**Kick-off: orchard harvesting platform**

Our customer is a young orchard-robotics firm that has promised growers working machines for the next harvest. It needs a self-propelled harvesting platform for apples and pears, with six side conveyors and a six-axis picking arm. A crew picks both rows from the ground and from the machine. At the upper level on one side, the arm takes a picker's place.

**Use**
- Fruit hangs 0.5 to 3.1 m above the ground. A picker reaches 1.9 m above his feet in comfort.
- People or arm must be able to work from as far as 1.6 m from the machine's centre line. On the road the machine may be 2.55 m wide.
- The wheels must stay on a mown strip 1.4 m wide. At the headland the centre line turns within a 2.5 m radius.
- Rows are picked downhill on falls up to 6°, with side slopes up to 7°. People and fruit must stay level.
- Travel at 3.5 km/h or more.
- Each raised working place carries 250 kg, any foothold 120 kg. The pickers' raised place is guarded 1,100 mm high.
- Handle 2 t of fruit an hour, apples up to 90 mm, without bruising.
- Fill standard bins, 1,165 mm square and 780 mm high, with 410 kg of fruit. An empty bin weighs 38 kg. Set full bins on the ground without another vehicle.
- The arm carries 5 kg, gripper included, and its wrist reaches 0.7 m from the shoulder. The customer must be able to open, repair and alter every joint itself.
- Dew, rain, dust and leaves, ten hours a day in season.
- Empty mass at most 2,000 kg, for a common trailer.

**Business**
We build 40 a year. Direct cost should stay under €90,000 each. We have the usual farm-machinery shop: welding, machining, sheet and tube work, painting and assembly. Suppliers nearby cast, forge, mould, print, cut rubber and foam, and stock hydraulics and drives.

**Design reasoning**

**What the orchard asks of the machine**

I budget 1,500 kg empty. A full bin adds 450 kg, a loaded deck 250 kg and two people on steps 240 kg, so I size for 2,600 kg. On a 6° slope with 8% rolling drag, it needs 25.5 kN × 0.185 = 4.7 kN of pull.

**1. Turning out of a narrow row**

Four wheels stand on a 970 mm track with a 2,600 mm wheelbase. Over the 266 mm tyres that is 1,236 mm. With only the front wheels steered to 35°, the turning radius would be 2,600 / tan 35° + 300 = 4.0 m. Steering both axles brings it to 2.16 m.

Each hub has an orbital motor with a spring brake. It needs 4,700 × 0.292 / 4 = 343 N m and gives 700. At 4 km/h the wheels take 5.2 kW from a 14 kW diesel. Each steering ram pushes 1,159 mm² × 16 MPa = 18.5 kN. I estimate the need at 1,250 N m an axle, against 2,300 at peak.

**2. Keeping people and fruit level**

Levelling the pickers' floor alone leaves the bin tilted: 7° over 1,165 mm is 143 mm. So the whole chassis is levelled.

- **Roll:** both axles swing ±8° on centre pins. A load of 250 kg at the outer rail, 1.74 m out, makes 4.3 kN m, and the deck itself about 1.4. The rear ram holds 8.9 kN m even at the worse end of its travel, and a second ram locks the front axle.
- **Pitch:** the front axle hangs on an arm pivoted 1 m behind it. Dropping it 18° levels the machine on a 6.9° fall. The ram's lever shrinks to 139 mm there, and 61.6 kN × 0.139 = 8.6 kN m still exceeds the 7.5 rated. That carries 8.6 / 0.92 = 9.3 kN at the front axle, whose worst load, with both steps manned and no bin, still has to be worked out.

**3. Reaching the trees, then the road**

A fixed deck reaching 1.6 m each side makes a 3.2 m machine, too wide for the road. Each deck therefore slides out on two square tubes, the pickers' by 580 mm and the robot's by 600, and rises 800 mm on masts. With 250 kg at the rail, each 50.8 × 3 tube sees 2,450 × 613 / 2 / 8,260 = 91 MPa, or 182 if one takes it all. S355 allows that. Their 63.5 × 3 sleeves see more at the carriage: 2,450 × 1,288 / 2 / 13,500 = 117 MPa, or 234. The deck's own weight must still be added, and the sleeves' welds worked out. The lift needs about 3.5 kN and is rated at 6.

The left deck has rails, knee rails, toe boards and a drop bar that falls shut. The right one carries only the arm and its equipment, so nobody may stand there. A deck moves only while the top conveyor on its side is parked.

**4. Bringing fruit in from three heights**

Two low conveyors are 2,100 mm between rollers and four higher ones 1,330. All use the same rollers, motors, swivel bearings and index plungers. Swings lock every 8°, and locking gas springs hold the pitch. At its lowest a low boom's tail roller is 0.3 m above the ground. Each motor pulls 7 × 22/16 / 0.025 = 385 N, ample for a few kilograms of fruit. Aluminium troughs keep the booms light to swing.

**5. Filling a deep bin without a drop**

A fixed outlet over the rim would drop the first apples about 0.67 m. Instead one wave belt climbs, runs back and carries fruit down into the bin, and its frame lifts layer by layer. The outlet brush starts 96 mm above the bin's floor. At the bottom, where its lever is shortest, the ram needs about 7 kN m / 1.48 m = 4.7 kN, only 24 bar on its 50 mm bore.

Two tonnes an hour is 2.8 apples of 0.2 kg a second. At 0.2 m/s two waves pass each second, so each carries 1.4 apples and has room for four. A foam-lined hood adjusts by 10 mm either way to suit the fruit. The bin turns on a slewing ring to fill evenly.

**6. Setting the bin down**

A fork mast would add height where the filler works. A carrier tilting 12.5° puts the rear feet on the ground, and the machine drives out. Bin, table and carrier make about 5.7 kN m. At full tilt the ram still holds 33.9 kN × 0.304 m = 10.3.

**7. An arm the customer can open**

A bought arm would be quicker, but the customer could not alter its joints. We build six joints in two sizes around bought frameless motors, strain-wave gears and encoders. Links of 425 and 392 mm put the wrist 817 mm from the shoulder.

- **Shoulder, the worst large joint:** 49 N × 1.07 m = 52 N m for a payload centred 150 mm beyond the flange, plus about 53 for the arm (estimated masses). It gives 1.9 × 101 × 0.73 = 140.
- **Wrist 1:** 49 N × 0.125 m = 6 N m at the flange, or 12 with the load's centre 150 mm beyond it, plus about 1 for the wrist (estimated mass), against 14.
- **Fingers:** 1.3 N m each at 3 bar, about 15 N at the fruit.

**8. Holding the cost at 40 a year**

Castings for the frame would need patterns that 40 machines a year hardly repay. The frame is sawn tube and laser-cut plate, welded. Only the arm housings and elbow are sand-cast, because their shapes branch. Caps and gripper are printed. The kingpin also serves as the axles' centre pin.

**Lines across the joints**

From the chassis to the front axle, and from both axles to their wheels, hoses are clamped so that each free length crosses one joint. The decks' lines hang in loops. The arm's bus runs through its hollow shafts. Air and camera lines are strapped outside, which limits base and wrists to one turn.

**Making**

- Laser, saw, fold and weld the frames; ream pivots in line after welding; paint.
- Turn pins, axles, drums and arm parts.
- Cut foam and rubber to size.
- Buy engine, pumps, valves, rams, wheels, belts, bearings, gears and electronics.

**Assembly and service**

1. Weld and paint the chassis; hang axles, rams and wheels.
2. Fit engine, tanks and valves.
3. Pin on the bin carrier and turntable.
4. Lower in the belt frame, then its portal.
5. Fit decks, then bench-built conveyors.
6. Fit front steps, then the arm, tested joint by joint.
7. Pipe, flush and wire; test stops, brakes and interlocks.

Conveyor belts are laced and open in place. Arm caps come off with three screws.

**Check against the brief**

- Picking height: met for pickers, 1.55 + 1.9 = 3.45 m. The arm reaches 3.1 m only with its gripper pointing upward; to be tested.
- Working reach: met for pickers, whose floor ends 1.71 m out; missed by the arm, whose base gets to 1.46 m, though its wrist reaches 0.8 m further. Its pedestal must move 150 mm outward on the tray, to 1.46 + 0.15 = 1.61 m; the tray's beams and the folded arm's width then need working out again. Road width: met, 2.38 m with decks in and booms and arm folded.
- Wheel strip: met, 1.24 m. Turning: met, 2.16 m.
- Slopes: angles met, 6.9° downhill and 8° sideways; the pitch ram's load is open. Nose-down levelling is only 2.5°.
- Speed: met by calculation, 220°/s × 0.292 m = 1.12 m/s, or 4 km/h.
- Deck load: slide tubes pass; sleeves not shown yet; whole deck to be tested. Footholds: 120 kg at the tread's end gives about 90 MPa in its beam and 100 in the arm that bears it; to be tested. The deck's stirrup still needs its sum.
- Guards: met, 1,104 mm.
- Throughput: met by calculation. Bruising: to be tested.
- Bin: fits; load and set-down to be tested.
- Arm: 5 kg not shown. Wrist 1 barely bears it 150 mm beyond the flange, less further out, and the palm lies 205 mm out. Gripper and load must be weighed and their centre found; past 150 mm, wrist 1 needs a stronger motor and gear. Wrist reach met, 817 mm; joints open for repair.
- Weather and ten-hour days: to be tested; the 15 l fuel tank may need a refill.
- Mass: 1,500 kg budgeted; adding up the pieces gives nearer 1,700. Under the limit either way; to be weighed. Loaded, that makes 2,640 kg, 2% over the 2,600 I size for, which the wheel drives' margins cover; the pitch ram's load is open.
- Cost: not costed; parts and hours must be added up against the €90,000. Welded stock, shared pieces, two joint sizes and printed caps serve it.

**Trade-offs I accept, save where work is still to do**

- With a loaded deck out and up, I estimate tipping at 12 to 14°. Once the ground slopes more than 7° sideways, 6° downhill or 2.5° uphill, the controller stops travel with a deck out or up, and lets decks only come in and down. It works out the ground's slope from its tilt sensor and the levelling rams' position sensors. A tilt test under full load must prove the margin.
- With a 6.35 mm wall the chassis rails would reach an estimated 329 MPa under shock, close to S355's yield, and a deeper tube would leave the front axle's hangers no room to rise. So the wall is 9.53 mm: each rail's section modulus grows from 40,200 to 50,900 mm³, and the stress falls to 329 × 40.2 / 50.9 = 260 MPa. That adds 35 kg. The fatigue of the welds on the rails still has to be worked out.
- At full nose-up levelling the bin carrier clears the ground by only 50 mm, less in ruts. It must sit higher, or the buyer be asked how even the strips are.
- After 600 mm of slide, a deck's inner glides sit only about half on their sleeves. The robot's deck needs the reach, so the pressure on its half-seated glides has to be checked. The pickers' deck has a ram with 20 mm less stroke: its glides sit fully, and its floor still ends 1.71 m out.
- The left deck's rails limit the top left conveyor when raised. The low left boom can meet the front post and heel guard; it needs a stop that prevents this.
- The transfer brushes leave 34 mm to their aprons, so fruit must push through bristle.
- Steps are welded at fixed heights.
- Some press fits, the arm brakes' release and three cable entries still need proving.

The model that follows doesn't have the pedestal's move yet; that holds up only the robot's tray. The fatigue of the rails' welds, the other sums left open above and the tilt test hold up the machine's release.

design.py (build123d, millimetres) builds the pieces and their assembly, and ends with product, the parts list, where each made piece names the folder of its shop programs. Its other words: bodies: what moves as one, the first standing still; joins: how the copies of a body hold; joints: a tree, each at 0 in the pose drawn; stops: copies that meet at the end of a range; loops: pins that close a linkage; couples: gears, screws, belts and cables; rolls: how it runs on the floor; cables: drawn only; order: each copy with the way it comes from, and how far; show: about six seconds of the product at work; along: threaded on before the wire is fixed; carries: the load of its use; yearly: how many are made in a year; spec: the ratings, loads, sizes and flows of such a product; drives: what moves each axis; tools: tool points with their payload. Part 1 of 7:

FILE: design.py
"""Self-propelled orchard harvesting platform with six side conveyors and a six-axis picking arm.

X is to the right seen from ahead, Y to the rear, Z up; the origin is on the ground under the front axle.
"""
import math
from types import SimpleNamespace

from build123d import *


def sin(angle):
    return math.sin(math.radians(angle))


def cos(angle):
    return math.cos(math.radians(angle))


def polar(radius, angle):
    return radius * cos(angle), radius * sin(angle)


def circle_of(count, diameter, start=0):
    """Points of a bolt circle."""
    return [polar(diameter / 2, start + 360 * k / count) for k in range(count)]


def four(a, b):
    """Corners of a rectangle about the origin."""
    return [(i * a / 2, j * b / 2) for i in SIDES for j in SIDES]

# ---- Sizes ----

# Stock: sheet and plate
THIN, SHEET, DECK_SHEET, PLATE, THICK, HEAVY, SLAB, STOUT = 1.52, 2.28, 3.04, 4.76, 6.35, 9.53, 12.7, 19.05
# Stock: tube, as (width, height, wall)
TUBE_1, TUBE_15, TUBE_2 = (25.4, 25.4, 2), (38.1, 38.1, 2), (50.8, 50.8, 3)
TUBE_25, TUBE_3, TUBE_2X4 = (63.5, 63.5, 3), (76.2, 76.2, 5), (50.8, 101.6, 4)
TUBE_2X3, TUBE_3X5 = (50.8, 76.2, 4), (76.2, 127, 6.35)
# Heavy walls for the chassis rails, for their spacers, and for the beam and uprights of a deck's carriage
RAIL_TUBE, SPACER_TUBE = (*TUBE_2X4[:2], HEAVY), (*TUBE_2X4[:2], THICK)
CARRIAGE_TUBE, UPRIGHT_TUBE = (*TUBE_25[:2], THICK), (*TUBE_25[:2], PLATE)
# Fits: a pressed shaft is so much over, a running one so much under
PRESS, SEAT, RUN = 0.04, 0.012, 0.08
# Every laser-cut or sawn metal edge is broken so far by hand, before folding, welding and coating; it is drawn square
EDGE_BREAK = 0.3
# Metric screws: pitch, clearance hole, spanner size, heights of the hexagon head and of the lock nut
PITCH = {2.5: 0.45, 3: 0.5, 4: 0.7, 5: 0.8, 6: 1, 8: 1.25, 10: 1.5, 12: 1.75, 14: 2, 16: 2, 20: 2.5}
CLEAR = {2.5: 2.9, 3: 3.4, 4: 4.5, 5: 5.5, 6: 6.6, 8: 9, 10: 11, 12: 13.5, 14: 16, 16: 17.5}
SPANNER = {4: 7, 6: 10, 8: 13, 10: 16, 12: 18, 14: 21, 16: 24, 20: 30}
BOLT_HEAD = {6: 4, 8: 5.3, 10: 6.4, 12: 7.5, 14: 8.8, 16: 10}
NUT_HEIGHT = {4: (3.2, 5), 6: (5.2, 7), 8: (6.8, 9.2), 10: (8.4, 11.4), 12: (10.8, 14.4), 16: (14.8, 19.6), 20: (18, 24)}
WASHER = 3      # under an M20 nut
# Rolling bearings: bore, outside, width, diameter between the rings
BEARINGS = {6002: (15, 32, 9, 20.4), 6803: (17, 26, 5, 19.9), 6805: (25, 37, 7, 28.8), 6206: (30, 62, 16, 40.3)}

X, Y, Z = Vector(1, 0, 0), Vector(0, 1, 0), Vector(0, 0, 1)
SIDES = (-1, 1)
UP = (Align.CENTER, Align.CENTER, Align.MIN)

# Chassis
TRACK, WHEELBASE, TYRE_D, TYRE_WIDE = 970, 2600, 584, 266       # 23 x 10.50-12
AXLE_Z = TYRE_D / 2
RAIL_X, RAIL_Z, RAIL_FRONT, RAIL_REAR = 130, 530, -405, WHEELBASE + 260
RAIL_UNDER, RAIL_TOP = RAIL_Z - TUBE_2X4[1] / 2, RAIL_Z + TUBE_2X4[1] / 2
RAIL_IN, RAIL_OUT = RAIL_X - TUBE_2X4[0] / 2, RAIL_X + TUBE_2X4[0] / 2
NOSE_Y, NOSE_HALF, NOSE_UNDER, NOSE_TOP, FLOOR_Z = RAIL_FRONT - TUBE_2X4[0], 402, 390, 598, 662
FRONT_TUBE_HALF, POST_X, POST_UNDER, POST_TOP = 510, 480, 330, 800
POST_BOLTS, POST_HOLES = [(424, RAIL_Z + z) for z in (-30, 0, 30)], range(615, POST_TOP - 20, 40)
POST_Y = NOSE_Y - SLAB - HEAVY - TUBE_25[0] / 2
STEP_X, STEP_LONG, STEP_BOLTS = 830, 640, (90, 550)
STEP_TOPS, STEP_LEG = {-1: 497, 1: 387}, (565, 95)       # left, right; place and length of the stub under the left step
STEP_START, TREAD_INSIDE = POST_Y - TUBE_25[0] / 2, -90
HEEL_GUARD_Y, HEEL_GUARD_HALF, HEEL_GUARD_HIGH, HEEL_GUARD_BOLTS = -50, 270, 250, [(TREAD_INSIDE + 22, y) for y in (-130, 0, 130)]
HEADER_Y, HEADER_DEEP, HEADER_HALF = 215, 140, 255
ARCH_X, ARCH_Z = 265, 650       # floor and header are cut back so far for a raised, steered tyre
JUNCTION_BOX, JUNCTION_LUGS = (-45, 746), (144, 76)
JUNCTION_HOLES = four(*JUNCTION_LUGS)
NOSE_SOCKET, RECEIVER_LONG, BRACKET_BOLTS = (7, 546), 50, [(-355, 515), (-355, 440)]       # on the nose: a socket and two bolts for accessories
COUPLER_BLOCK, COUPLER_HOLES = (105, 730), [(-36, 0), (36, 0)]
# Steered axles, both alike
KINGPIN_X, BOSS_D, BOSS_LONG, BUSH_D, BUSH_FLANGE, KINGPIN_D = 300, 56, 120, 32, 4, 25
END_PLAY = 1        # between welded ears, hangers and link plates: knuckles, axles, level arm and bin carrier
EAR_INSIDE = (BOSS_LONG + END_PLAY) / 2 + BUSH_FLANGE
EAR_OUTSIDE = EAR_INSIDE + STOUT
WEB_HALF, WEB_Y, WEB_END, MOTOR_PLATE_HALF = 35, 26, 268, 105
BEAM_TOP = WEB_HALF + HEAVY
MOTOR_FACE, HUB_FACE, RIM_DISC, MOTOR_PCD, STUD_PCD = 118, 240, 6, 160, 140      # from the kingpin
STEER_INNER, STEER_OUTER, STEER_STROKE = 35, 28.2, 170      # splayed arms and slanted links turn all four wheels about one centre
STEER_ARM, STEER_ROD_HALF, STEER_RAM_Y, STEER_RAM_Z = (30, -162), 255, -130, -2
STEER_PISTON, STEER_GLAND = 20, 48
STEER_BARREL_HALF = (STEER_STROKE + STEER_PISTON) / 2 + STEER_GLAND
STEER_FEET = [(x, STEER_RAM_Y + y) for x, y in four(2 * STEER_BARREL_HALF - STEER_GLAND, 36)]
# Each link is two plates that straddle the bushed eyes of arm and rod, on shoulder pins with lock nuts
LINK_PIN_D, LINK_BUSH_D, LINK_EYE, LINK_GAP = 20, 25, 22, SLAB + END_PLAY
LINK_LONG, LINK_GRIP = math.dist(STEER_ARM, (STEER_ROD_HALF - KINGPIN_X, STEER_RAM_Y)), LINK_GAP + 2 * THICK + 0.3
ROLL, LEVEL_PIVOT, LEVEL_RANGE, HORN = 8, 1000, (-6.5, 18), 150
LEVEL_ARM_Z, LEVEL_ARM_UNDER, LEVEL_ARM_START = RAIL_Z - HORN, 49.5, 55     # the pivot's height; the tube lies so far over the axle, and starts so far before the pivot
LEVEL_ARM_RISE = AXLE_Z + LEVEL_ARM_UNDER + TUBE_3X5[1] / 2 - LEVEL_ARM_Z       # its middle over the pivot
LUG_HIGH, LUG_GAP, RAM_PIN_D = 40, 30.6, 20
RAM_GRIP, KINGPIN_GRIP = LUG_GAP + 2 * HEAVY + 0.3, 2 * EAR_OUTSIDE + 0.3
ROLL_RAM_X, ROLL_RAM_TOP = 215, 630
ROLL_RAM = (80, 70, 35, RAM_PIN_D, 44, 30, 218, 72)
LOCK_RAM = (60, 50, 25, RAM_PIN_D, 44, 30, 205, 64)     # it rolls and locks the front axle
LOCK_LIMB, LOCK_SHELF_HALF, LOCK_LUG_HIGH, LOCK_CROWN = (-189, -159), 32, 27, 33
LOCK_RAM_AT = (-205, EAR_OUTSIDE + LOCK_SHELF_HALF)
LOCK_HEAD_Z = LOCK_LUG_HIGH + LOCK_RAM[6] + LOCK_RAM[7] / 2 - BEAM_TOP      # over the axle
LEVEL_RAM = (80, 70, 35, RAM_PIN_D, 56, 30, 272, 80)
SPACER_Y, HANGER_BACK, BEARER_END = 1355, 150, 312
# Bin carrier and turntable
BIN_Y, CARRIER_Z, TILT_Y, TILT, TILT_SPACER_Y = WHEELBASE + 1250, 220, WHEELBASE + 225, 12.5, WHEELBASE - 170
CARRIER_FRONT, CARRIER_REAR, TAIL_FRONT, TAIL_REAR = 45, 760, 560, 1180       # from the pivot
TILT_RAM = (70, 60, 30, RAM_PIN_D, 44, 30, 318, 72)
CARRIER_TOP = CARRIER_Z + TUBE_2X4[1] / 2
SLEW_Z, SLEW_HIGH, SLEW_FEET, SLEW_PCD = CARRIER_TOP + HEAVY, 80, four(100, 250), 220
TABLE_HALF, BIN_FORK_X, BIN_FORK_LONG, BIN_STOP_HIGH, BIN_STOP_HALF = 210, 375, 1190, 15, 56
FORK_NOSE_LONG, FORK_NOSE_LEAD, FORK_NOSE_SLOPE = 150, 85, 6        # the noses find a bin that stands 100 off the middle
BIN_Z = SLEW_Z + SLEW_HIGH + HEAVY + TUBE_2X4[0]
BIN_WIDE, BIN_HIGH, BIN_FOOT = 1165, 780, 100

# Engine deck, and for each unit on it its place (x, y), its bolt holes about that place and the thickness of its feet
ENGINE_DECK_HALF, ENGINE_DECK_FRONT, ENGINE_DECK_REAR, ENGINE_DECK_Z = 290, 910, 2385, RAIL_TOP + PLATE
ENGINE_AT, ENGINE_FEET, MOUNT_HIGH, CRANK_Z, BELL_Y = (0, 1840), four(400, 330), 40, 150, -240
TANK_AT, TANK_HALF, TANK_DEEP, TANK_HIGH, TANK_FEET = (0, 1085), 200, 310, 220, four(450, 160)
TANK_NECKS = [(-110, 90), (110, 90)]
DECK_UNITS = {
    "Valve bank": ((-205, 1420), four(50, 270), 10),
    "Oil cooler": ((205, 1420), four(50, 270), 4),
    "Battery": ((-170, 2240), [(x, y) for x in (-70, 90) for y in (-130, 130)], 8),
    "Fuel tank": ((170, 2240), [(x, y) for x in (-90, 70) for y in (-130, 130)], 8),
}
EXHAUST_AT, LEAD_HOLE = (-215, 1840), (0, 2200)
COVER_X, COVER_Y, COVER_LONG, COVER_HIGH, COVER_BOLTS = 260, 1675, 830, 400, (-380, 0, 380)

# Decks, both alike
DECK_Y, DECK_HALF, DECK_LOWEST, DECK_LIFT, DECK_SLIDE = 1480, 500, 750, 800, 600
DECKS = {"left": (-1, 850, 20), "right": (1, 1090, 135)}       # side, height of the floor, slid out
MAST, MAST_X, MAST_Y, MAST_UNDER, MAST_TOP = (88.9, 47.625, 6.35), 345, 230, 210, 1540
MAST_PLAY = 1.2     # of a carriage's side rollers between the two welded masts
MAST_BACK_TOP = 1400        # a tube behind each web takes the side rollers' push down to the outrigger
ROLLER_ZS, UPRIGHT_Y, UPRIGHT_UNDER, GALLOWS = (-55, -445), 144, -470, 540
UPRIGHT_X = MAST_X + MAST[0] / 2 + 2 - TUBE_25[0] / 2
SLEEVE_Y, SLEEVE_Z, SLEEVE_START, SLEEVE_END = 340, -80, 295, 1130
LINER, LINER_LONG, LINER_FLANGE, LINER_PEG = TUBE_25[0] - 2 * TUBE_25[2] - 0.3, 60, 3, 25
GLIDE_D, GLIDE_THICK, GLIDE_STEM_D, GLIDE_STEM = 38, 5, 12, 6       # two carry the floor's inner beam on the sleeves
FLOOR_START, END_BEAM_X, JOIST_YS = 510, SLEEVE_END + LINER_FLANGE + 5, (-470, 0, 470)
FLOOR_BOLTS = [(x, y) for x in (620, 1090) for y in JOIST_YS]
JOIST_Z = -PLATE - TUBE_15[1] / 2
DECK_POST_X, DECK_POSTS = FLOOR_START - TUBE_2[0] / 2, {"left": 1110, "right": 400}
RAIL_D, RAIL_WALL, RAIL_BEND = 38.1, 3, 120
# The pickers' deck is guarded all round, 1100 high
TOP_RAIL, KNEE_RAIL, TOE_BOARD, CORNER_POST_X = 1085, 600, 150, END_BEAM_X + TUBE_2X4[0] / 2
GATE_PAD, GATE_TAIL, GATE_LIFT, STOP_PIN_D = 15.88, 25, 80, 10
GATE_Y = JOIST_YS[-1] + TUBE_2[0] / 2 + GATE_PAD
STIRRUP, STIRRUP_BEND = [(x, JOIST_YS[-1], JOIST_Z - TUBE_15[1] / 2 - z) for x, z in ((660, 0), (660, 330), (1060, 330), (1060, 0))], 80
CONSOLE_HOLES, GROUND_CONSOLE = [(0, -108), (0, 108)], (-360, 2150, 890)      # the second console, on a post of the chassis
DECK_CONSOLE = (DECK_POST_X - 70, JOIST_YS[0] + TUBE_2[0] / 2 + HEAVY, 930)
# A screen shuts the pickers off from masts and carriage; the console is reached through a bay in it, whose edge is given as (y, z)
SCREEN_X, SCREEN_HALF, BAY_DEEP = DECK_POST_X - RAIL_D / 2 - THIN, JOIST_YS[-1] - TUBE_2[0] / 2, 110
CONSOLE_BAY, CONSOLE_LEAD = [(-SCREEN_HALF, 790), (-300, 790), (-200, 890), (-200, TOP_RAIL)], (DECK_CONSOLE[0], DECK_CONSOLE[1] + 35)
LIFT_RAM = (50, 40, 25, RAM_PIN_D, 44, 30, 945, DECK_LIFT + 8)
SLIDE_RAM = (50, 40, 25, RAM_PIN_D, 40, 30, 737, DECK_SLIDE + 6)
SLIDE_SHORTER = 20      # the pickers' deck stops so much sooner, while its glides still lie whole on the sleeves
SHORT_SLIDE_RAM = (*SLIDE_RAM[:-1], SLIDE_RAM[-1] - SLIDE_SHORTER)

# Main belt: one wave belt in a frame that pivots near its foot. Places are (y, z)
BELT_PIVOT, FILLER_RANGE = (600, 650), (-6.8, 7.2)      # the bin is full at 4; the belt is run empty before it rises further for the change
FOOT_DRUM, KNEE_DRUM, TOP_DRUM, FILLER_DRUM = (560, 800), (1050, 1240), (BIN_Y, 1910), (BIN_Y, 1100)
DRUMS = (FOOT_DRUM, KNEE_DRUM, TOP_DRUM, FILLER_DRUM)
DRUM_D, DRUM_WALL, DRUM_HALF, DRUM_SHAFT_D, TIE_D = 114.3, 3, 232, 25.4, 19.05
HUB_X, PAD_HALF, LAGGING, KEY_WIDE, KEY_REACH, KEYED_HUB_LONG = 210, 210, 1.5, 6.35, 15.5, 46
HUB_BORE = DRUM_SHAFT_D + 0.03
KNEE_GUIDE, TOP_GUIDE, GUIDE_D, GUIDE_WIDE, GUIDE_SPACER = (1116, 1117), (BIN_Y - 135, 1740), 150, 50, (25.4, 3)
TAKE_UP, TAKE_UP_SLOPE, JACK_BLOCK, JACK_LONG, JACK_OUT = 30, 50, 15, 80, 11      # the top guides go so far each way: 47 of the belt's length
BELT_STRETCH = 0.002        # 1000 N in each run
MAIN_BELT, WAVE_HALF, WAVE_HIGH, WAVE_PITCH = 3, 182, 55, 100
FRAME_HALF, WALL_HIGH, HOOD_REACH, PAN_REACH, PAN_LIP, FOAM = 237, 130, 200, 128, (-70, 170), 10
# Apples of 80, 85 and 90 stand 101, 110 and 117 over the belt. The hood's pad is set 105 to 125 from it, and so 50 to 70 from the crests, which keep smaller fruit back
HOOD_FOAM, HOOD_MOUTH, HOOD_SET, HOOD_END = 25, 120, 10, FILLER_DRUM[1] + 80
HOOD_BARS = [(BIN_Y + HOOD_REACH + THIN + TIE_D / 2, z) for z in (HOOD_END + 100, TOP_DRUM[1] - 40)]
SIDE_GUIDE = [(WAVE_HALF + 5, DRUM_D / 2 + MAIN_BELT + 4), (WAVE_HALF + 5, 102), (FRAME_HALF - 0.7, 128)]      # across the run and over it
FRAME_OUT = FRAME_HALF + DECK_SHEET
PAD_OUT, BEARING_BOLTS, MOTOR_BOLTS = FRAME_OUT + SLAB, 99, 106.4      # UCFL 205, with holes of 16 for M14, and SAE A
CHEEK_JOINT_Y = 1250
FILLER_BRUSH, PANEL_HINGE = (BIN_Y + 270, FILLER_DRUM[1] - 40), (BIN_Y - 150, FILLER_DRUM[1] - 150)
PANEL_SLOPE, PANEL_SWING, PANEL_LONG, PANEL_TAIL = 18, 10, 330, 95
YOKE_Y, YOKE_Z = 2750, 1472
FILLER_RAM = (60, 50, 30, RAM_PIN_D, 44, 30, 645, 430)
FRAME_POST, PANEL_BAR_HALF, LEVEL_SWITCH = 350, FRAME_OUT - 6, (PANEL_HINGE[0] + 101, PANEL_HINGE[1])
PIVOT_BOSS_D, PIVOT_BOSS_LONG, PIVOT_FLANGE = 50, 15.88, 4
PIVOT_FACE = FRAME_HALF + PIVOT_BOSS_LONG
PIVOT_GRIP = HEADER_HALF + HEAVY + 0.3 - PIVOT_FACE
REAR_STOP_Y, STATION_HOLES = 2980, four(30, 90)

# Side conveyors. A boom's X runs from its head roller, which lies on the pitch axis, to its tip.
LONG_BOOM, SHORT_BOOM = 2100, 1330              # between the rollers
BOOM_HALF, BOOM_TOP, BOOM_FLOOR = 58, 40, -85
BOOM_INSIDE = BOOM_HALF - SHEET
BOOM_TAIL = 70                                  # trough beyond the tail roller
BED_START = 280
ROLLER_D, ROLLER_NECK, ROLLER_HALF, ROLLER_FACE = 50, 40, 53, 40
PEG_BELT_HALF, PEG_BELT, PEG_HIGH, PEG_PITCH = 39, 2.5, 32, 115
SKIRT_START, SKIRT_HIGH, SKIRT_FLARE, SKIRT_GRIP = 115, 52, 12, 12
GUARD_HALF, TENSION_BLOCK, TENSION_SLOT = 73, (-14, 42), 8
TIP_SKIRT, SKIRT_SCREWS = 4, [(side * 44, BOOM_TOP - 9) for side in SIDES]
# Roller chain ISO 606 05B-1, 78 links: pitch, roller, width of the teeth, width and height of the links
CHAIN_PITCH, CHAIN_ROLLER, TOOTH_WIDE, CHAIN_WIDE, CHAIN_HIGH = 8, 5, 2.8, 8.6, 7.1
BELT_MOTOR_AT, MOTOR_TEETH, ROLLER_TEETH, CHAIN_Y, CHAIN_GUARD_Z = 235.7, 16, 22, 46, 35
MOTOR_SPROCKET_SCREW, ROLLER_SPROCKET_SCREW = (12, -9), (24, 4.2)       # radius of the hub, and place along it
BELT_MOTOR_HOLES = [(-26, 0), (26, 12), (26, -12)]
HANDLE_AT, HANDLE_SPAN, HANDLE_Z = 40, 160, -60     # from the tail roller
FORK_INSIDE, FORK_FLOOR, FORK_HALF, CHEEK_R = BOOM_HALF + 1.5, -163, 59, 88
FORK_OUTSIDE, FORK_UNDER = FORK_INSIDE + PLATE, FORK_FLOOR - SLAB
PITCH_BUSH_D, PITCH_BUSH_END = 20, FORK_OUTSIDE + 3.3
SOCKET_TOP, SOCKET_D, SOCKET_LONG, SPINDLE_HEAD, SWIVEL_PLAY = FORK_UNDER - 2, 88, 84, 36, 0.3
# An index plunger on the fork's ear locks each swing in a quadrant, and a screw's head in the quadrant's slot ends it
INDEX_R, INDEX_AT, INDEX_STEP, INDEX_PIN_D, INDEX_STROKE, INDEX_RIM, SWING_STOP_R = 115, 125, 8, 8, 8, 16, 62
SWINGS = {"Low": 48, "Middle": 72, "Top": 88}       # as far as each apron stays over the main belt
FIRST_HOLES = {"low left": -1, "low right": -1, "middle left": 14, "middle right": 15, "top left": 4, "top right": 0}
PARK_SWITCH_AT, PARK_SWITCH_HOLES = 148, [(0, -10), (0, 10)]
SPRING_FOOT, SPRING_HEAD, SPRING_GAP, SPRING_GRIP = (62, -200), (450, -108), 30, 40
APRON_START, APRON_SLOPE, APRON_LONG, APRON_HALF = (-66, -80), 31, 160, 36
BRUSH_AT, BRUSH_D, BRUSH_HALF, AXLE_D = (-190, 20), 224, 38, 20
BRUSH_BORE, BRUSH_PULLEY_D, BRUSH_PULLEY_FACE, BRUSH_SCREWS, CORD, CORD_Y = 40, 100, 54, [(-31, 0), (31, 0)], 4, 47
# Rams and gas springs: outside, bore, rod, pin, eye, eye's width, closed length, stroke
SHORT_SPRING = (28, 22, 10, 10, 20, 28, 274, 200)       # its ends stop the pitch at -40 and 21 degrees
LONG_SPRING = (28, 22, 10, 10, 20, 28, 322, 150)        # at -22 and 20: a long boom would meet the ground before -40
# Each conveyor: head, side, swing outward from straight ahead, pitch, length, side of its motor
CONVEYORS = {
    "low left": ((-155, 290, 1090), -1, 31, -18, LONG_BOOM, -1),
    "low right": ((155, 290, 1090), 1, 39, -16, LONG_BOOM, 1),
    "middle left": ((-272, 780, 1605), -1, 22, -8, SHORT_BOOM, 1),
    "middle right": ((272, 780, 1605), 1, 55, -13, SHORT_BOOM, -1),
    "top left": ((-130, 1650, 1920), -1, 12, 6, SHORT_BOOM, 1),
    "top right": ((130, 2050, 2015), 1, 0, -5, SHORT_BOOM, 1),     # set back, so that the two top brushes pass each other, and as far over the main belt as the left one
}
HEADER_TOP = CONVEYORS["low left"][0][2] + SOCKET_TOP - SOCKET_LONG
PORTAL_X, PORTAL_BOLTS = 277, four(34, 84)
PORTAL_Y, PORTAL_TOP = CONVEYORS["middle left"][0][1] + (SOCKET_D + TUBE_2[0]) / 2, CONVEYORS["middle left"][0][2] + SOCKET_TOP - 10
PORTAL_BAR, BRIDGE_DROP = (PORTAL_Y - 14, PORTAL_TOP - 24), 46      # the top swivels and their bridges stay 170 over the main belt
# Padded landings halve the fall from the middle and top aprons: how far each begins before the bar that bears it, and its length
LANDINGS = {"Middle": (80, 210), "Top": (125, 355)}
LANDING_HALF, LANDING_SLOPE, LANDING_FINGER = 180, 14, 90
GUIDE_PAD_LONG = 240        # each way from the knee

# Sensing tunnel and stop box on the low left boom; the tunnel's ends and legs stand upright at the working pitch
TUNNEL_LEAN = -CONVEYORS["low left"][3]
TUNNEL_HALF, TUNNEL_UNDER, TUNNEL_TOP, TUNNEL_START, TUNNEL_END = 140, 235, 415, 510, 1075
TUNNEL_LEGS, LEG_LONG, LEG_UNDER, LEG_HOLE = (830, 1090), 595, 18, 490
TUNNEL_FRONT = (TUNNEL_TOP - TUNNEL_UNDER) / cos(TUNNEL_LEAN)
TUNNEL_SCREWS, VENT_WIDE, VENT_PITCH = four(2 * TUNNEL_HALF - 32, 140), 44, 14
SCANNER_AT, SCANNER_HOLES, TUNNEL_SPARE_HOLE = 800, four(180, 100), (1060, 290)
STOP_BOX, STOP_BOX_LONG, STOP_BOX_TOP, STOP_BUTTON_AT = (76.2, 76.2, 3), 110, -8, 35
# Place and side of a stop button for each picker on the ground and on the steps
STOP_BOXES = {"low left": ((1825, 1), (1200, -1)), "low right": ((1825, 1), (1200, 1))}
GRAB_TUBE, GRAB_BEND = (25.4, 3), 105
GRAB_BAR = [(0, 0, 0), (0, -55, 0), (0, -270, 205), (0, -300, 290)]

# Picking arm. A joint's Z points to its cap and its X to its side port; its origin is where the two axes meet.
UPPER_ARM, FOREARM, SHOULDER_HIGH, TOOL_FACE = 425, 392, 89, 82
ARM_AT = (855, -405, 501)                                       # on the right deck
SHOULDER_LEAN, FOREARM_DROP, WRIST_LEAN = 25, 32, 11            # from upright toward the machine, below level, below level
ELBOW_RANGE, GEAR_RATIO, BRAKE_STROKE = 160, 101, 4
# The two sizes of joint
LARGE = SimpleNamespace(
    name="Large", outside=116, top=48, cap=70, cap_round=12, bottom=-65, output=-70, torque=(140, 200),
    port=66, stub=92, port_bore=80, port_deep=10, port_screw=4, port_screw_long=12, window=22,
    collar=86, collar_top=-63, recess=66, pilot=36, output_screw=5, output_screw_long=12, output_pcd=50,
    gear=106, gear_under=-58, gear_top=-36, gear_output=80, gear_screw=4, gear_screw_long=30, gear_screws=12, gear_pcd=94, cam=60, cam_wide=12,
    bearing=6805, web_top=-27, stator=85, air_gap=53, rotor_bore=42, shaft_bore=20.5, plate=6, room=100, post_r=46, star=36, tube=19.05, tube_wall=1.5, board_bore=20, cap_screw=30,
    journal=18, spring=(38, 0.8, 1.5), bus=4.6, motor_lead=3.8)
SMALL = SimpleNamespace(
    name="Small", outside=76, top=35, cap=50, cap_round=7, bottom=-45, output=-50, torque=(14, 36),
    port=45, stub=66, port_bore=56, port_deep=8, port_screw=3, port_screw_long=10, window=17,
    collar=60, collar_top=-44, recess=45, pilot=24, output_screw=3, output_screw_long=10, output_pcd=34,
    gear=70, gear_under=-39, gear_top=-25, gear_output=53, gear_screw=3, gear_screw_long=20, gear_screws=6, gear_pcd=61, cam=38, cam_wide=9,
    bearing=6803, web_top=-18.5, stator=50, air_gap=31, rotor_bore=24, shaft_bore=13.5, plate=2, room=66, post_r=29, star=25, tube=12.7, tube_wall=1.2, board_bore=14, cap_screw=20,
    journal=12, spring=(27, 0.4, 0.9), bus=4, motor_lead=3)
BRAKE_SQUEEZE, COLLAR_FLANGE = 0.3, 1.7     # the disc spring (outside, thickness, free height) is squeezed so far: the stars slip at 2 and 0.4 N m
GASKET, GASKET_GAP, CAP_WALL = 2, 1.4, 2.5                      # the cap stands on the board and squeezes the foam by 30%
# Heights over the underside of the bearing plate
PLATE_RIM, MOTOR_RING_AT, BOARD_AT, OUTPUT_RING_AT, OUTPUT_RING_HIGH, BOARD_THICK = 3, 17.5, 23, 27, 6, 1.6
STAR_AT, TUBE_BUSH_AT, RING_SCREW_AT = MOTOR_RING_AT - COLLAR_FLANGE - SHEET, BOARD_AT - 1.2, 4
POST_ANGLE, BRAKE_ANGLE, LEADS_ANGLE, PORT_SCREWS, PORT_DOWELS = 60, 120, 240, range(30, 360, 60), (60, 240)
FOOT_D, FOOT_PCD, FOOT_THICK, FOOT_DOWELS = 149, 132, 9, [(-60, 0), (60, 0)]
FOOT_DOWEL_HOLE, FOOT_SLOT = 8.02, 10       # one dowel locates the foot; the other, in a slot along their line, only clocks it
TRAY_RIB_AT, TRAY_RIB_HIGH = 305, 45        # either side of the pedestal
ELBOW_PORT, ELBOW_NECK = 52, 130
UPPER_TUBE, FOREARM_TUBE = (82.55, 6.35), (60.325, 6.35)
TOOL_PCD, TOOL_PILOT = 50, 31.5                                 # ISO 9409-1-50-4-M6
ADAPTER_SPIGOT = TOOL_PILOT - 0.2       # it leaves the dowel beside it room to find its hole
# Gripper, along Z from the tool flange; places are (r, z)
ADAPTER_LONG, ADAPTER_PCD, PALM_Z = 45, 74, 205
FINGER_PIVOT, FINGER_HORN, FINGER_RAM_FOOT, FINGER_TIP = (44, 222), (68, 212), (46, 72), (50, 355)
FINGER_WIDE, FINGER_RANGE, CHEEK, FIN_WALL, FIN_PITCH = 22, (-15, 10), 5, 1, 20
FINGER_RAM = (20, 16, 6, 4, 12, 8, 133, 16)
CAMERA_AT, CAMERA_HOLES = 80, [(0, -22.5), (0, 22.5)]
# What stands on the right deck's tray: place and bolt holes about the place
TRAY_EDGES = (FLOOR_START + 10, END_BEAM_X + 35, 8 - DECK_HALF, DECK_HALF - 8)
TRAY_UNITS = {
    "Arm controller": ((800, -200), four(440, 300)),
    "Computer": ((930, 130), four(150, 190)),
    "Inverter": ((740, 130), four(120, 190)),
    "Compressor": ((810, 350), four(340, 150)),
    "Stop station": ((1095, -250), STATION_HOLES),
}
EARTH_AT, CABLE_EXIT, BUNDLE_D = (640, 110), 60, 12
STRAPS = {"Upper arm strap": (UPPER_TUBE[0], 210, 205), "Forearm strap": (FOREARM_TUBE[0], 250, 180)}      # tube, place along the link, angle round it
LIDAR_MAST, LIDAR_Z, LIDAR_X, LIDAR_HOLES = (585, 30), 570, 35, [(0, -22), (0, 22)]
HOOD, HOOD_FOOT, HOOD_HALF = [(-110, 55), (-90, 135), (15, 185), (115, 225)], -70, 75

# The leads inside the arm and the boards' plugs for bus in, bus out, motor and brake
BRAKE_LEAD_D, PLUG_HIGH, LEADS_AT = 1.5, 7, 7.5
PLUG_PINS = {"J1": 4, "J2": 4, "J3": 3, "J4": 2}
# x and y of pin 1, the way that the row runs, and its pitch
LARGE.plugs = {"J1": (-6, 32, 0, 3.96), "J2": (-2, -32, 0, 3.96), "J3": (-18.5, -22, 0, 3.96), "J4": (-27, 23, 270, 2)}
SMALL.plugs = {"J1": (-3.75, 22, 0, 2.5), "J2": (-0.75, -22, 0, 2.5), "J3": (-13.5, -12.5, 270, 2.5), "J4": (-15, 15.5, 0, 2)}

# Weld-on clamps DIN 3015-1 and -3, size 2: weld plate and body as (length, height), the cover, the bolts, and the places of bolts and bores along it
SINGLE_CLAMP = SimpleNamespace(plate=(48, 3), body=(42, 33), cover=3, bolt=6, bolts=(-13, 13), bores=(0,))
TWIN_CLAMP = SimpleNamespace(plate=(55, 5), body=(53, 27), cover=7, bolt=8, bolts=(0,), bores=(-14.5, 14.5))
CLAMP_WIDE, HOSE_D, LOOM_D = 30, 13, 16
CLAMPS = {"Hose clamp": (SINGLE_CLAMP, HOSE_D), "Twin hose clamp": (TWIN_CLAMP, HOSE_D), "Lead clamp": (SINGLE_CLAMP, LOOM_D)}
# They stand under the front outriggers, on the level arm's sides, on the axles, on each knuckle's upper ear and on each low fork's outer cheek
OUTRIGGER_CLAMP_X, ARM_CLAMP_YS, AXLE_CLAMP_X = 190, (690, 215, 15), {"front": 175, "rear": 120}
KNUCKLE_CLAMP_X, KNUCKLE_CLAMP_TURN, CHEEK_CLAMP, CHEEK_CLAMP_SLOPE = 50, 65, (30, -115), 30
LOOM_LANES = {"motor": (0, -4), "stop": (-3.6, 2.6), "scanner": (3.6, 2.6)}       # a low boom's leads in their loom: out from the cheek, and up in the clamp
LOOP_OVER_FLOOR = {-1: 25, 1: 70}       # the low booms' loops, left and right; the right one passes over the coupler's hose
LOCK_PORT_Z, STEER_PORT = 335, (80, STEER_RAM_Y, 318)       # their hoses clear the rails when the level arm rises

# The conveyors share their room: what is moved out of the way before each is swung, and before it is pitched, through its whole range
MIDDLE_LEFT_ASIDE = {"middle left plunger": INDEX_STROKE, "middle left swing": 56}
TOP_RIGHT_ASIDE = {"top right pitch": 25, "top right plunger": INDEX_STROKE, "top right swing": 64}
LEFT_DECK_ASIDE = {"left deck lift": -100, "left deck slide": 560}
CLEARED_BY = {
    "low left": ({"low right plunger": INDEX_STROKE, "low right swing": -8, "middle left pitch": 28, "low left pitch": 9}, MIDDLE_LEFT_ASIDE),
    "low right": ({"low right pitch": 7}, {}),
    "middle left": ({"middle left pitch": 15}, MIDDLE_LEFT_ASIDE),
    "middle right": ({"middle right pitch": 11}, {}),
    "top left": ({**TOP_RIGHT_ASIDE, **LEFT_DECK_ASIDE, "top left pitch": 14},
                 {**TOP_RIGHT_ASIDE, **LEFT_DECK_ASIDE, "top left plunger": INDEX_STROKE, "top left swing": 32}),
    "top right": ({"top right pitch": 25}, {"right deck lift": -340, "top right plunger": INDEX_STROKE, "top right swing": 80}),
}


# ---- Features that the pieces share ----

def at(point, z=Z, x=None):
    """The place whose origin, Z and X are given."""
    return Plane(Vector(point), x_dir=x, z_dir=z).location


def outline(*corners, on=Plane.XY):
    """A sketch of a polygon; a corner (x, y, r) is rounded."""
    with BuildSketch(on) as sketch:
        Polygon(*[c[:2] for c in corners], align=None)
        for x, y, r in (c for c in corners if len(c) == 3):
            fillet(sketch.vertices().sort_by_distance((x, y, 0))[0], r)
    return sketch.sketch


def oblong(x0, x1, y0, y1, r=0, on=Plane.XY):
    """A sketch of a rectangle from its edges."""
    return outline(*[(x, y, r) if r else (x, y) for x, y in ((x0, y0), (x1, y0), (x1, y1), (x0, y1))], on=on)


def strands(wheels):
    """The straight runs of a string drawn anticlockwise round circles (x, y, r); a negative r is passed on its other side."""
    runs = []
    for (xa, ya, ra), (xb, yb, rb) in zip(wheels, [*wheels[1:], wheels[0]]):
        angle = math.atan2(yb - ya, xb - xa) - math.acos((ra - rb) / math.hypot(xb - xa, yb - ya))
        out = Vector(math.cos(angle), math.sin(angle))
        runs.append((Vector(xa, ya) + out * ra, Vector(xb, yb) + out * rb))
    return runs


def lobes(*wheels, grow=0, on=Plane.XY):
    """A sketch of all that such a string encloses."""
    runs = strands([(x, y, r + grow) for x, y, r in wheels])
    with BuildSketch(on) as sketch:
        with BuildLine():
            for (start, end), (onward, _) in zip(runs, [*runs[1:], runs[0]]):
                Line(start, end)
                if (onward - end).length > 1e-6:
                    TangentArc(end, onward, tangent=(end - start).normalized())
        make_face()
    return sketch.sketch


def flange_shape(centres, ear, waist):
    """A sketch of a two-bolt flange along X."""
    return lobes((-centres / 2, 0, ear), (0, 0, waist), (centres / 2, 0, ear), (0, 0, waist))


def arc_slot(radius, start, end, pin):
    """A sketch of the slot in which a pin of that diameter can go from one angle to the other."""
    play = math.degrees(0.5 / radius)
    with BuildSketch() as sketch:
        with BuildLine(mode=Mode.PRIVATE):
            arc = CenterArc((0, 0), radius, start + play, end - start - 2 * play)
        SlotArc(arc, pin + 1)
    return sketch.sketch


def folded(path, thickness, on=Plane.XY, radius=None):
    """A sketch of folded sheet, seen edge on: one face follows the path, the metal lies to its left."""
    radius = radius or math.ceil(1.6 * thickness)
    points = [Vector(p) for p in path]
    lefts = [Z.cross((b - a).normalized()) for a, b in zip(points, points[1:])]
    near, far = [], []
    for point, before, after in zip(points, [lefts[0], *lefts], [*lefts, lefts[-1]]):
        other = point + (before + after) * (thickness / (1 + before.dot(after)))
        turn = before.cross(after).Z
        radii = [(), ()] if abs(turn) < 1e-6 else [(radius + thickness,), (radius,)][::1 if turn > 0 else -1]
        near.append((point.X, point.Y, *radii[0]))
        far.append((other.X, other.Y, *radii[1]))
    return outline(*near, *far[::-1], on=on)


def turned(*steps, on=Plane.XY, mode=Mode.ADD):
    """Revolves the corners (diameter, z) about the plane's normal; a corner (diameter, z, c) is chamfered."""
    corners = [Vector(s[0] / 2, s[1]) for s in steps]
    points = []
    for k, (step, corner) in enumerate(zip(steps, corners)):
        others = (corners[k - 1], corners[(k + 1) % len(steps)])
        points += [corner + (p - corner).normalized() * step[2] for p in others] if len(step) == 3 else [corner]
    half = Plane(on.origin, x_dir=on.x_dir, z_dir=-on.y_dir)
    revolve(outline(*[(p.X, p.Y) for p in points], on=half), Axis(on.origin, on.z_dir), mode=mode)


def block(x0, x1, y0, y1, z0, z1, r=0, mode=Mode.ADD):
    """A box from its faces, with its upright edges rounded."""
    extrude(oblong(x0, x1, y0, y1, r, on=Plane.XY.offset(z0)), z1 - z0, mode=mode)


def boss(diameter, length, *points, along=Z, mode=Mode.ADD):
    """Cylinders that start at the points."""
    with Locations(*[at(p, along) for p in points or [(0, 0, 0)]]):
        Cylinder(diameter / 2, length, align=UP, mode=mode)


def holes(diameter, depth, *points, along=Z):
    boss(diameter, depth, *points, along=along, mode=Mode.SUBTRACT)


def tapped(size, depth, *points, along=Z):
    """Blind threads; the tap drill goes two pitches deeper and leaves its point."""
    core, floor = round(size - PITCH[size] + 0.01, 1), depth + 2 * PITCH[size]
    for point in points:
        turned((0, -1), (size, -1), (size, depth), (core, depth), (core, floor), (0, floor + 0.3 * core),
               on=Plane(Vector(point), z_dir=along), mode=Mode.SUBTRACT)


def box_tube(section, length):
    """Rectangular tube along X from the origin."""
    width, height, wall = section
    with BuildSketch(Plane.YZ) as sketch:
        RectangleRounded(width, height, 1.5 * wall)
        RectangleRounded(width - 2 * wall, height - 2 * wall, 0.5 * wall, mode=Mode.SUBTRACT)
    extrude(sketch.sketch, length)


def hexagon(across, z0, z1, mode=Mode.ADD):
    with BuildSketch(Plane.XY.offset(z0)) as sketch:
        RegularPolygon(across / 2, 6, major_radius=False)
    extrude(sketch.sketch, z1 - z0, mode=mode)


def bent_tube(points, radius, diameter, wall=0):
    """Rod or tube through the corners of its centre line."""
    with BuildLine() as line:
        FilletPolyline(*points, radius=radius)
    with BuildSketch(Plane(points[0], z_dir=Vector(points[1]) - Vector(points[0]))) as sketch:
        Circle(diameter / 2)
        if wall:
            Circle(diameter / 2 - wall, mode=Mode.SUBTRACT)
    sweep(sketch.sketch, line.wire())


def shank(size, length):
    turned((0, 0), (size, 0), (size, -length, min(0.6, 0.12 * size)), (0, -length))


# ---- Pieces ----

def make_bolt(size, length):
    with BuildPart() as bolt:
        hexagon(SPANNER[size], 0, BOLT_HEAD[size])
        shank(size, length)
    return bolt.part


def make_cap_screw(size, length):
    head, key = {2.5: (4.5, 2), 3: (5.5, 2.5), 4: (7, 3), 5: (8.5, 4), 6: (10, 5), 8: (13, 6), 10: (16, 8), 12: (18, 10)}[size]
    with BuildPart() as screw:
        turned((0, 0), (head, 0), (head, size, 0.1 * size), (0, size))
        hexagon(key, 0.45 * size, size, Mode.SUBTRACT)
        shank(size, length)
    return screw.part


def make_button_screw(size, length):
    head, key = {3: (5.7, 2), 4: (7.6, 2.5), 5: (9.5, 3), 6: (10.5, 4), 8: (14, 5)}[size]
    high = 0.55 * size
    with BuildPart() as screw:
        turned((0, 0), (head, 0), (head, 0.15 * high), (0.85 * head, 0.55 * high), (0.5 * head, high), (0, high))
        hexagon(key, 0.35 * high, high, Mode.SUBTRACT)
        shank(size, length)
    return screw.part


def make_set_screw(size, length):
    with BuildPart() as screw:
        shank(size, length)
        hexagon(size / 2, -size / 2, 0, Mode.SUBTRACT)
    return screw.part


def make_lock_nut(size):
    flats, whole = NUT_HEIGHT[size]
    with BuildPart() as nut:
        hexagon(SPANNER[size], 0, flats)
        turned((0, flats), (0.94 * SPANNER[size], flats), (0.8 * SPANNER[size], whole), (0, whole))
        holes(size, whole)
    return nut.part


def make_thin_nut(size):
    with BuildPart() as nut:
        hexagon(SPANNER[size], 0, size / 2)
        holes(size, size / 2)
    return nut.part


def make_washer():
    with BuildPart() as washer:
        turned((21, 0), (37, 0), (37, WASHER), (21, WASHER))
    return washer.part


def make_clinch_nut():
    with BuildPart() as nut:
        turned((6, -0.9), (8.7, -0.9), (8.7, 0), (11, 0), (11, 4), (6, 4))
    return nut.part


def make_dowel(diameter, length):
    with BuildPart() as dowel:
        turned((0, 0), (diameter, 0, 0.1 * diameter), (diameter, length, 0.1 * diameter), (0, length))
    return dowel.part


def make_bearing_ring(number, outer):
    bore, outside, width, between = BEARINGS[number]
    with BuildPart() as ring:
        if outer:
            turned((between + 0.2, 0.3), (between + 0.2, width - 0.3), (outside - 4, width - 0.3), (outside - 4, width),
                   (outside, width), (outside, 0), (outside - 4, 0), (outside - 4, 0.3))
        else:
            turned((bore, 0), (between, 0), (between, width), (bore, width))
    return ring.part


def sleeve(bore, diameter, length, flange, thick, start=0):
    """A screw clamps it, and the other link turns on it."""
    turned((bore, start), (diameter - RUN, start, 0.5), (diameter - RUN, start + length), (flange, start + length), (flange, start + length + thick, 0.5), (bore, start + length + thick))


def ram_barrel(ram):
    """The barrel of a ram or gas spring along X, its eye about Y at the origin."""
    outside, bore, rod, pin, eye, wide, closed, stroke = ram
    start, end = 0.75 * eye, closed - 0.75 * eye
    turned((0, start), (outside, start, 2), (outside, end, 2), (0, end), on=Plane.YZ)
    holes(bore, stroke + bore / 4, (start + 6, 0, 0), along=X)
    holes(rod + 0.1, end, (start + 6, 0, 0), along=X)
    extrude(lobes((0, 0, eye / 2), (start + 1, -0.3 * outside, 0), (start + 1, 0.3 * outside, 0), on=Plane.XZ), wide / 2, both=True)
    holes(pin + 0.1, wide, (0, -wide / 2, 0), along=Y)


def ram_rod(ram):
    """Its rod and piston along -X, the eye about Y at the origin."""
    outside, bore, rod, pin, eye, wide, closed, stroke = ram
    back = 0.75 * eye + 6 - closed
    turned((0, back), (bore - 0.1, back), (bore - 0.1, back + bore / 4), (rod, back + bore / 4), (rod, -0.55 * eye), (0, -0.55 * eye), on=Plane.YZ)
    extrude(lobes((0, 0, eye / 2), (-0.6 * eye, 0.4 * rod, 0), (-0.6 * eye, -0.4 * rod, 0), on=Plane.XZ), wide / 2, both=True)
    holes(pin + 0.1, wide, (0, -wide / 2, 0), along=Y)


def cut_tube(section, length):
    with BuildPart() as tube:
        box_tube(section, length)
    return tube.part


def make_chassis_rail():
    return cut_tube(RAIL_TUBE, RAIL_REAR - RAIL_FRONT)


def make_rail_spacer():
    return cut_tube(SPACER_TUBE, 2 * RAIL_IN)


def make_front_tube():
    x, z = BRACKET_BOLTS[0]
    with BuildPart() as tube:
        box_tube(TUBE_2X4, 2 * FRONT_TUBE_HALF)
        holes(11, 30, (FRONT_TUBE_HALF + x, 0, z - RAIL_Z), along=-Y)
    return tube.part


def make_post_pad():
    with BuildPart() as pad:
        block(NOSE_HALF + 4, FRONT_TUBE_HALF - 4, RAIL_UNDER + 6, RAIL_TOP - 6, 0, SLAB, r=6)
        holes(10, SLAB, *POST_BOLTS)
    return pad.part

def make_nose_plate():
    """Nose and front floor in one; the floor is cut back over the tyres."""
    front = NOSE_Y - DECK_SHEET
    with BuildPart() as plate:
        section = [(HEADER_Y, FLOOR_Z), (-290, FLOOR_Z), (front, NOSE_TOP), (front, NOSE_UNDER)]
        extrude(folded(section, DECK_SHEET, Plane.YZ), NOSE_HALF, both=True)
        for side in SIDES:
            opening = [(side * x, y, *r) for x, y, *r in ((NOSE_HALF + 10, -270), (ARCH_X, -215, 30), (ARCH_X, HEADER_Y + 10), (NOSE_HALF + 10, HEADER_Y + 10))]
            extrude(outline(*opening, on=Plane.XY.offset(FLOOR_Z - 10)), 20, mode=Mode.SUBTRACT)
        extrude(oblong(-29, 29, -29, 29, 4, on=Plane(at((NOSE_SOCKET[0], NOSE_Y, NOSE_SOCKET[1]), -Y, X))), DECK_SHEET, mode=Mode.SUBTRACT)
        holes(CLEAR[8], DECK_SHEET, *[(x, NOSE_Y, z) for x, z in BRACKET_BOLTS], along=-Y)
    return plate.part


def make_header():
    """The cross member that carries the two low swivels."""
    top = HEADER_TOP
    with BuildPart() as header:
        extrude(folded([(HEADER_Y + HEADER_DEEP, top), (HEADER_Y, top), (HEADER_Y, RAIL_TOP)], HEAVY, Plane.YZ), HEADER_HALF, both=True)
        holes(BEARINGS[6206][1] + 2, HEAVY, *[(*CONVEYORS[name][0][:2], top - HEAVY) for name in ("low left", "low right")])
        for (x, z), pattern in ((JUNCTION_BOX, JUNCTION_HOLES), (COUPLER_BLOCK, COUPLER_HOLES)):
            holes(6, HEAVY, *[(x + a, HEADER_Y, z + b) for a, b in pattern], along=Y)
        for (x, z), size in ((JUNCTION_BOX, 50), (COUPLER_BLOCK, 30)):
            holes(size, HEAVY, (x, HEADER_Y, z), along=Y)
        for side in SIDES:
            corner = [(side * (RAIL_OUT + 10), RAIL_TOP), (side * HEADER_HALF, RAIL_TOP), (side * HEADER_HALF, ARCH_Z)]
            extrude(outline(*corner, on=Plane.XZ.offset(-HEADER_Y)), HEAVY, both=True, mode=Mode.SUBTRACT)
    return header.part


def make_pivot_plate():
    """Closes the header's end and carries the main belt's pivot."""
    top = HEADER_TOP
    with BuildPart() as plate:
        extrude(lobes((*BELT_PIVOT, 40), (HEADER_Y + HEADER_DEEP, top, 0), (HEADER_Y, top, 0), (HEADER_Y, ARCH_Z, 0), (HEADER_Y + HEADER_DEEP, RAIL_TOP, 0), (BELT_PIVOT[0] - 20, RAIL_TOP, 0)), HEAVY)
        holes(KINGPIN_D, HEAVY, BELT_PIVOT)
    return plate.part


def make_outrigger():
    return cut_tube(TUBE_2X4, MAST_X + MAST[0] / 2 - RAIL_OUT)


def make_bearer():
    return cut_tube(TUBE_2X4, BEARER_END - RAIL_OUT)


def make_post_flange():
    with BuildPart() as flange:
        block(NOSE_HALF + 2, POST_X + 42, NOSE_UNDER + 5, RAIL_TOP, 0, HEAVY, r=6)
        holes(CLEAR[10], HEAVY, *POST_BOLTS)
    return flange.part


def make_front_post():
    with BuildPart() as post:
        box_tube(TUBE_25, POST_TOP - POST_UNDER)
        holes(CLEAR[10], TUBE_25[1], *[(z - POST_UNDER, 0, -TUBE_25[1] / 2) for z in POST_HOLES])
    return post.part


def make_step_leg():
    return cut_tube(TUBE_2, STEP_LEG[1])


def make_receiver():
    return cut_tube(TUBE_2, RECEIVER_LONG)


def make_nose_socket():
    return cut_tube(TUBE_2, RECEIVER_LONG - 10)


def make_step_arm():
    return cut_tube(TUBE_2, STEP_X - TUBE_2[0] / 2 - POST_X - TUBE_25[0] / 2)


def make_step_beam():
    with BuildPart() as beam:
        box_tube(TUBE_2, STEP_LONG)
        holes(11, 30, *[(x, 0, 0) for x in STEP_BOLTS])
    return beam.part


def make_rivet_nut():
    with BuildPart() as nut:
        turned((8, 0), (11.04, 0), (11.04, -17, 0.5), (8, -17))
    return nut.part


def make_step():
    """Tread plate with a toe board on the side of the trees; it takes the heel guard at either end."""
    guard = HEEL_GUARD_Y - STEP_START - STEP_LONG / 2
    with BuildPart() as step:
        extrude(folded([(TREAD_INSIDE, 0), (85, 0), (85, 85)], PLATE, Plane.XZ), STEP_LONG / 2 + 10, both=True)
        holes(CLEAR[8], PLATE, *[(0, y - STEP_LONG / 2) for y in STEP_BOLTS], *[(x, side * (guard + y)) for x, y in HEEL_GUARD_BOLTS for side in SIDES])
    return step.part


def make_heel_guard():
    """A wall between the picker's boots and the steered tyre; its flange lies under the tread."""
    wall, half = TREAD_INSIDE - 5, HEEL_GUARD_HALF
    end = [(half, -DECK_SHEET), (half, HEEL_GUARD_HIGH - 110, 40), (half - 110, HEEL_GUARD_HIGH, 40)]
    with BuildPart() as guard:
        extrude(folded([(wall + 50, 0), (wall, 0), (wall, HEEL_GUARD_HIGH)], DECK_SHEET, Plane.XZ), half, both=True)
        extrude(outline(*end, *[(-y, *rest) for y, *rest in end[::-1]], on=Plane.YZ), 2 * wall, both=True, mode=Mode.INTERSECT)
        holes(CLEAR[8], DECK_SHEET, *HEEL_GUARD_BOLTS, along=-Z)
    return guard.part


def make_junction_box():
    """Four lugs carry it; its chamfered lid has a screw in each corner."""
    with BuildPart() as case:
        block(-60, 60, -80, 80, 0, 60, r=8)
        block(-58, 58, -78, 78, 60, 62, r=6)
        block(-60, 60, -80, 80, 62, 76, r=8)
        chamfer(case.edges().group_by(Axis.Z)[-1], 5)
        boss(8, 2, *[(x, y, 76) for x, y in four(92, 132)])
        for y in (side * JUNCTION_LUGS[1] / 2 for side in SIDES):
            block(-82, 82, y - 10, y + 10, 0, 6, r=6)
        holes(CLEAR[6], 6, *JUNCTION_HOLES)
    return case.part


def make_coupler_block():
    with BuildPart() as manifold:
        block(-46, 46, -18, 18, 0, 24, r=3)
        for x in (-17, 17):
            turned((0, 0), (20, 0), (20, 22), (26, 22), (26, 48, 2), (0, 48), on=Plane((x, 0, 24)))
        holes(CLEAR[6], 24, *COUPLER_HOLES)
    return manifold.part


def clamp_height(size):
    """Of its bores over the face that it stands on."""
    return size.plate[1] + size.body[1] / 2


def make_clamp(name):
    """It stands on its weld plate, its bores along X. Plate, plastic halves, cover and bolts are drawn as one"""
    size, bore = CLAMPS[name]
    (plate, under), (body, high), half = size.plate, size.body, CLAMP_WIDE / 2
    top = under + high + size.cover
    with BuildPart() as clamp:
        block(-half, half, -plate / 2, plate / 2, 0, under)
        block(-half, half, -body / 2, body / 2, under, top, r=3)
        with BuildSketch(Plane.XY.offset(top)):
            with Locations(*[(0, y) for y in size.bolts]):
                RegularPolygon(SPANNER[size.bolt] / 2, 6, major_radius=False)
        extrude(amount=BOLT_HEAD[size.bolt])
        holes(bore, CLAMP_WIDE, *[(-half, y, clamp_height(size)) for y in size.bores], along=X)
    return clamp.part


def make_hose_clamp():
    return make_clamp("Hose clamp")


def make_twin_hose_clamp():
    return make_clamp("Twin hose clamp")


def make_lead_clamp():
    return make_clamp("Lead clamp")


def ram_lug(high, half):
    with BuildPart() as lug:
        extrude(lobes((0, high, 21), (-half, 0, 0), (half, 0, 0)), HEAVY)
        holes(RAM_PIN_D + 0.2, HEAVY, (0, high))
    return lug.part


def make_ram_lug():
    return ram_lug(LUG_HIGH, 22)


def shoulder_pin(diameter, grip, size, neck=None):
    """The nut seats on its shoulder, so that nothing is squeezed; a face spanner holds the head."""
    relief, neck = 2 * PITCH[size], neck or [(diameter - RUN, 0)]
    with BuildPart() as pin:
        turned((0, 6), (diameter + 10, 6, 1), (diameter + 10, 0), *neck, (diameter - RUN, -grip, 0.5), (size - 1.5 * PITCH[size], -grip),
               (size - 1.5 * PITCH[size], -grip - relief), (size, -grip - relief), (size, -grip - NUT_HEIGHT[size][1] - 3, 1.5), (0, -grip - NUT_HEIGHT[size][1] - 3))
        for side in SIDES:
            turned((0, -1), (5, -1), (5, 4), (0, 5.5), on=Plane((side * 7, 0, 6), z_dir=-Z), mode=Mode.SUBTRACT)
    return pin.part


def make_ram_pin():
    return shoulder_pin(RAM_PIN_D, RAM_GRIP, 16)


def make_kingpin():
    return shoulder_pin(KINGPIN_D, KINGPIN_GRIP, 20)


def make_pin_boss():
    half = [(BOSS_D, BOSS_LONG / 2, 1), (BUSH_D, BOSS_LONG / 2, 0.5), (BUSH_D, BOSS_LONG / 2 - 28), (28.575, BOSS_LONG / 2 - 28)]
    with BuildPart() as part:
        turned(*half, *[(d, -z, *c) for d, z, *c in half[::-1]])
    return part.part


def make_flanged_bush():
    with BuildPart() as bush:
        turned((KINGPIN_D, -26, 0.5), (BUSH_D + 2 * PRESS, -26, 0.5), (BUSH_D + 2 * PRESS, 0), (38, 0), (38, BUSH_FLANGE, 0.5), (KINGPIN_D, BUSH_FLANGE, 0.5))
    return bush.part


def beam_flange():
    extrude(lobes((-KINGPIN_X, 0, 39), (KINGPIN_X, 0, 39)), HEAVY)
    holes(BOSS_D + 0.3, HEAVY, (-KINGPIN_X, 0), (KINGPIN_X, 0))


def make_axle_top_plate():
    with BuildPart() as plate:
        beam_flange()
    return plate.part


def make_axle_bottom_plate():
    """Its shelf carries the steering ram."""
    end = STEER_BARREL_HALF - 3
    with BuildPart() as plate:
        beam_flange()
        extrude(outline((-end - 20, -30), (-end, STEER_RAM_Y - 35, 12), (end, STEER_RAM_Y - 35, 12), (end + 20, -30)), HEAVY)
        block(-85, 85, -96, -50, 0, HEAVY, r=10, mode=Mode.SUBTRACT)
        holes(CLEAR[10], HEAVY, *STEER_FEET)
    return plate.part


def make_axle_web():
    with BuildPart() as web:
        block(-WEB_END, WEB_END, -WEB_HALF, WEB_HALF, 0, THICK)
        holes(BOSS_D + 0.3, THICK)
    return web.part


def make_motor_plate():
    with BuildPart() as plate:
        block(-MOTOR_PLATE_HALF, MOTOR_PLATE_HALF, -EAR_OUTSIDE - 8, EAR_OUTSIDE + 8, 0, SLAB, r=50)
        holes(110.4, SLAB)
        holes(12, SLAB, *circle_of(4, MOTOR_PCD, 45))
    return plate.part


def make_knuckle_ear():
    with BuildPart() as ear:
        extrude(lobes((0, 0, 30), (MOTOR_FACE - SLAB, -40, 0), (MOTOR_FACE - SLAB, 40, 0)), STOUT)
        holes(KINGPIN_D, STOUT)
    return ear.part


def make_steering_arm():
    with BuildPart() as arm:
        extrude(lobes((*STEER_ARM, LINK_EYE), (MOTOR_FACE - SLAB, -MOTOR_PLATE_HALF, 0), (MOTOR_FACE - SLAB, -57, 0), (40, -62, 0)), SLAB)
        holes(LINK_BUSH_D, SLAB, STEER_ARM)
    return arm.part


def make_steering_link():
    ends = [(0, 0), (LINK_LONG, 0)]
    with BuildPart() as link:
        extrude(lobes(*[(*end, LINK_EYE - 2) for end in ends]), THICK)
        holes(LINK_PIN_D, THICK, *ends)
    return link.part


def make_link_spacer():
    with BuildPart() as spacer:
        block(-14, 14, -LINK_GAP / 2, LINK_GAP / 2, -HEAVY / 2, HEAVY / 2)
    return spacer.part


def make_link_pin():
    """Its neck is pressed into the link's upper plate, so that only the bush wears."""
    neck = LINK_PIN_D + 2 * SEAT
    return shoulder_pin(LINK_PIN_D, LINK_GRIP, 16, [(neck, 0), (neck, 1 - THICK), (LINK_PIN_D - RUN, -THICK)])


def make_link_sleeve():
    with BuildPart() as part:
        turned((LINK_PIN_D, -SLAB / 2, 0.5), (LINK_BUSH_D + PRESS, -SLAB / 2, 0.5), (LINK_BUSH_D + PRESS, SLAB / 2, 0.5), (LINK_PIN_D, SLAB / 2, 0.5))
    return part.part


def make_steering_ram_barrel():
    """Its two glands are its feet; the position sensor lies along its front."""
    foot, end = -WEB_HALF - STEER_RAM_Z, STEER_BARREL_HALF
    room = end - STEER_GLAND
    with BuildPart() as barrel:
        boss(56, 2 * end, (-end, 0, 0), along=X)
        for side in SIDES:
            block(*sorted((side * room, side * end)), -29, 29, foot, 30, r=4)
        block(-50, 50, -36, -26, -7, 7, r=3)
        holes(32.1, 2 * end, (-end, 0, 0), along=X)
        holes(50, 2 * room, (-room, 0, 0), along=X)
        holes(10, 14, *[(x, y - STEER_RAM_Y, foot) for x, y in STEER_FEET])
    return barrel.part


def make_steering_ram_rod():
    shoulder = STEER_ROD_HALF - LINK_EYE - 1
    with BuildPart() as rod:
        boss(32, 2 * shoulder, (-shoulder, 0, 0), along=X)
        boss(49.9, STEER_PISTON, (-STEER_PISTON / 2, 0, 0), along=X)
        for side in SIDES:
            extrude(lobes((side * STEER_ROD_HALF, 0, LINK_EYE), (side * shoulder, side * 14, 0), (side * shoulder, -side * 14, 0)), SLAB / 2, both=True)
            holes(LINK_BUSH_D, SLAB, (side * STEER_ROD_HALF, 0, -SLAB / 2))
    return rod.part
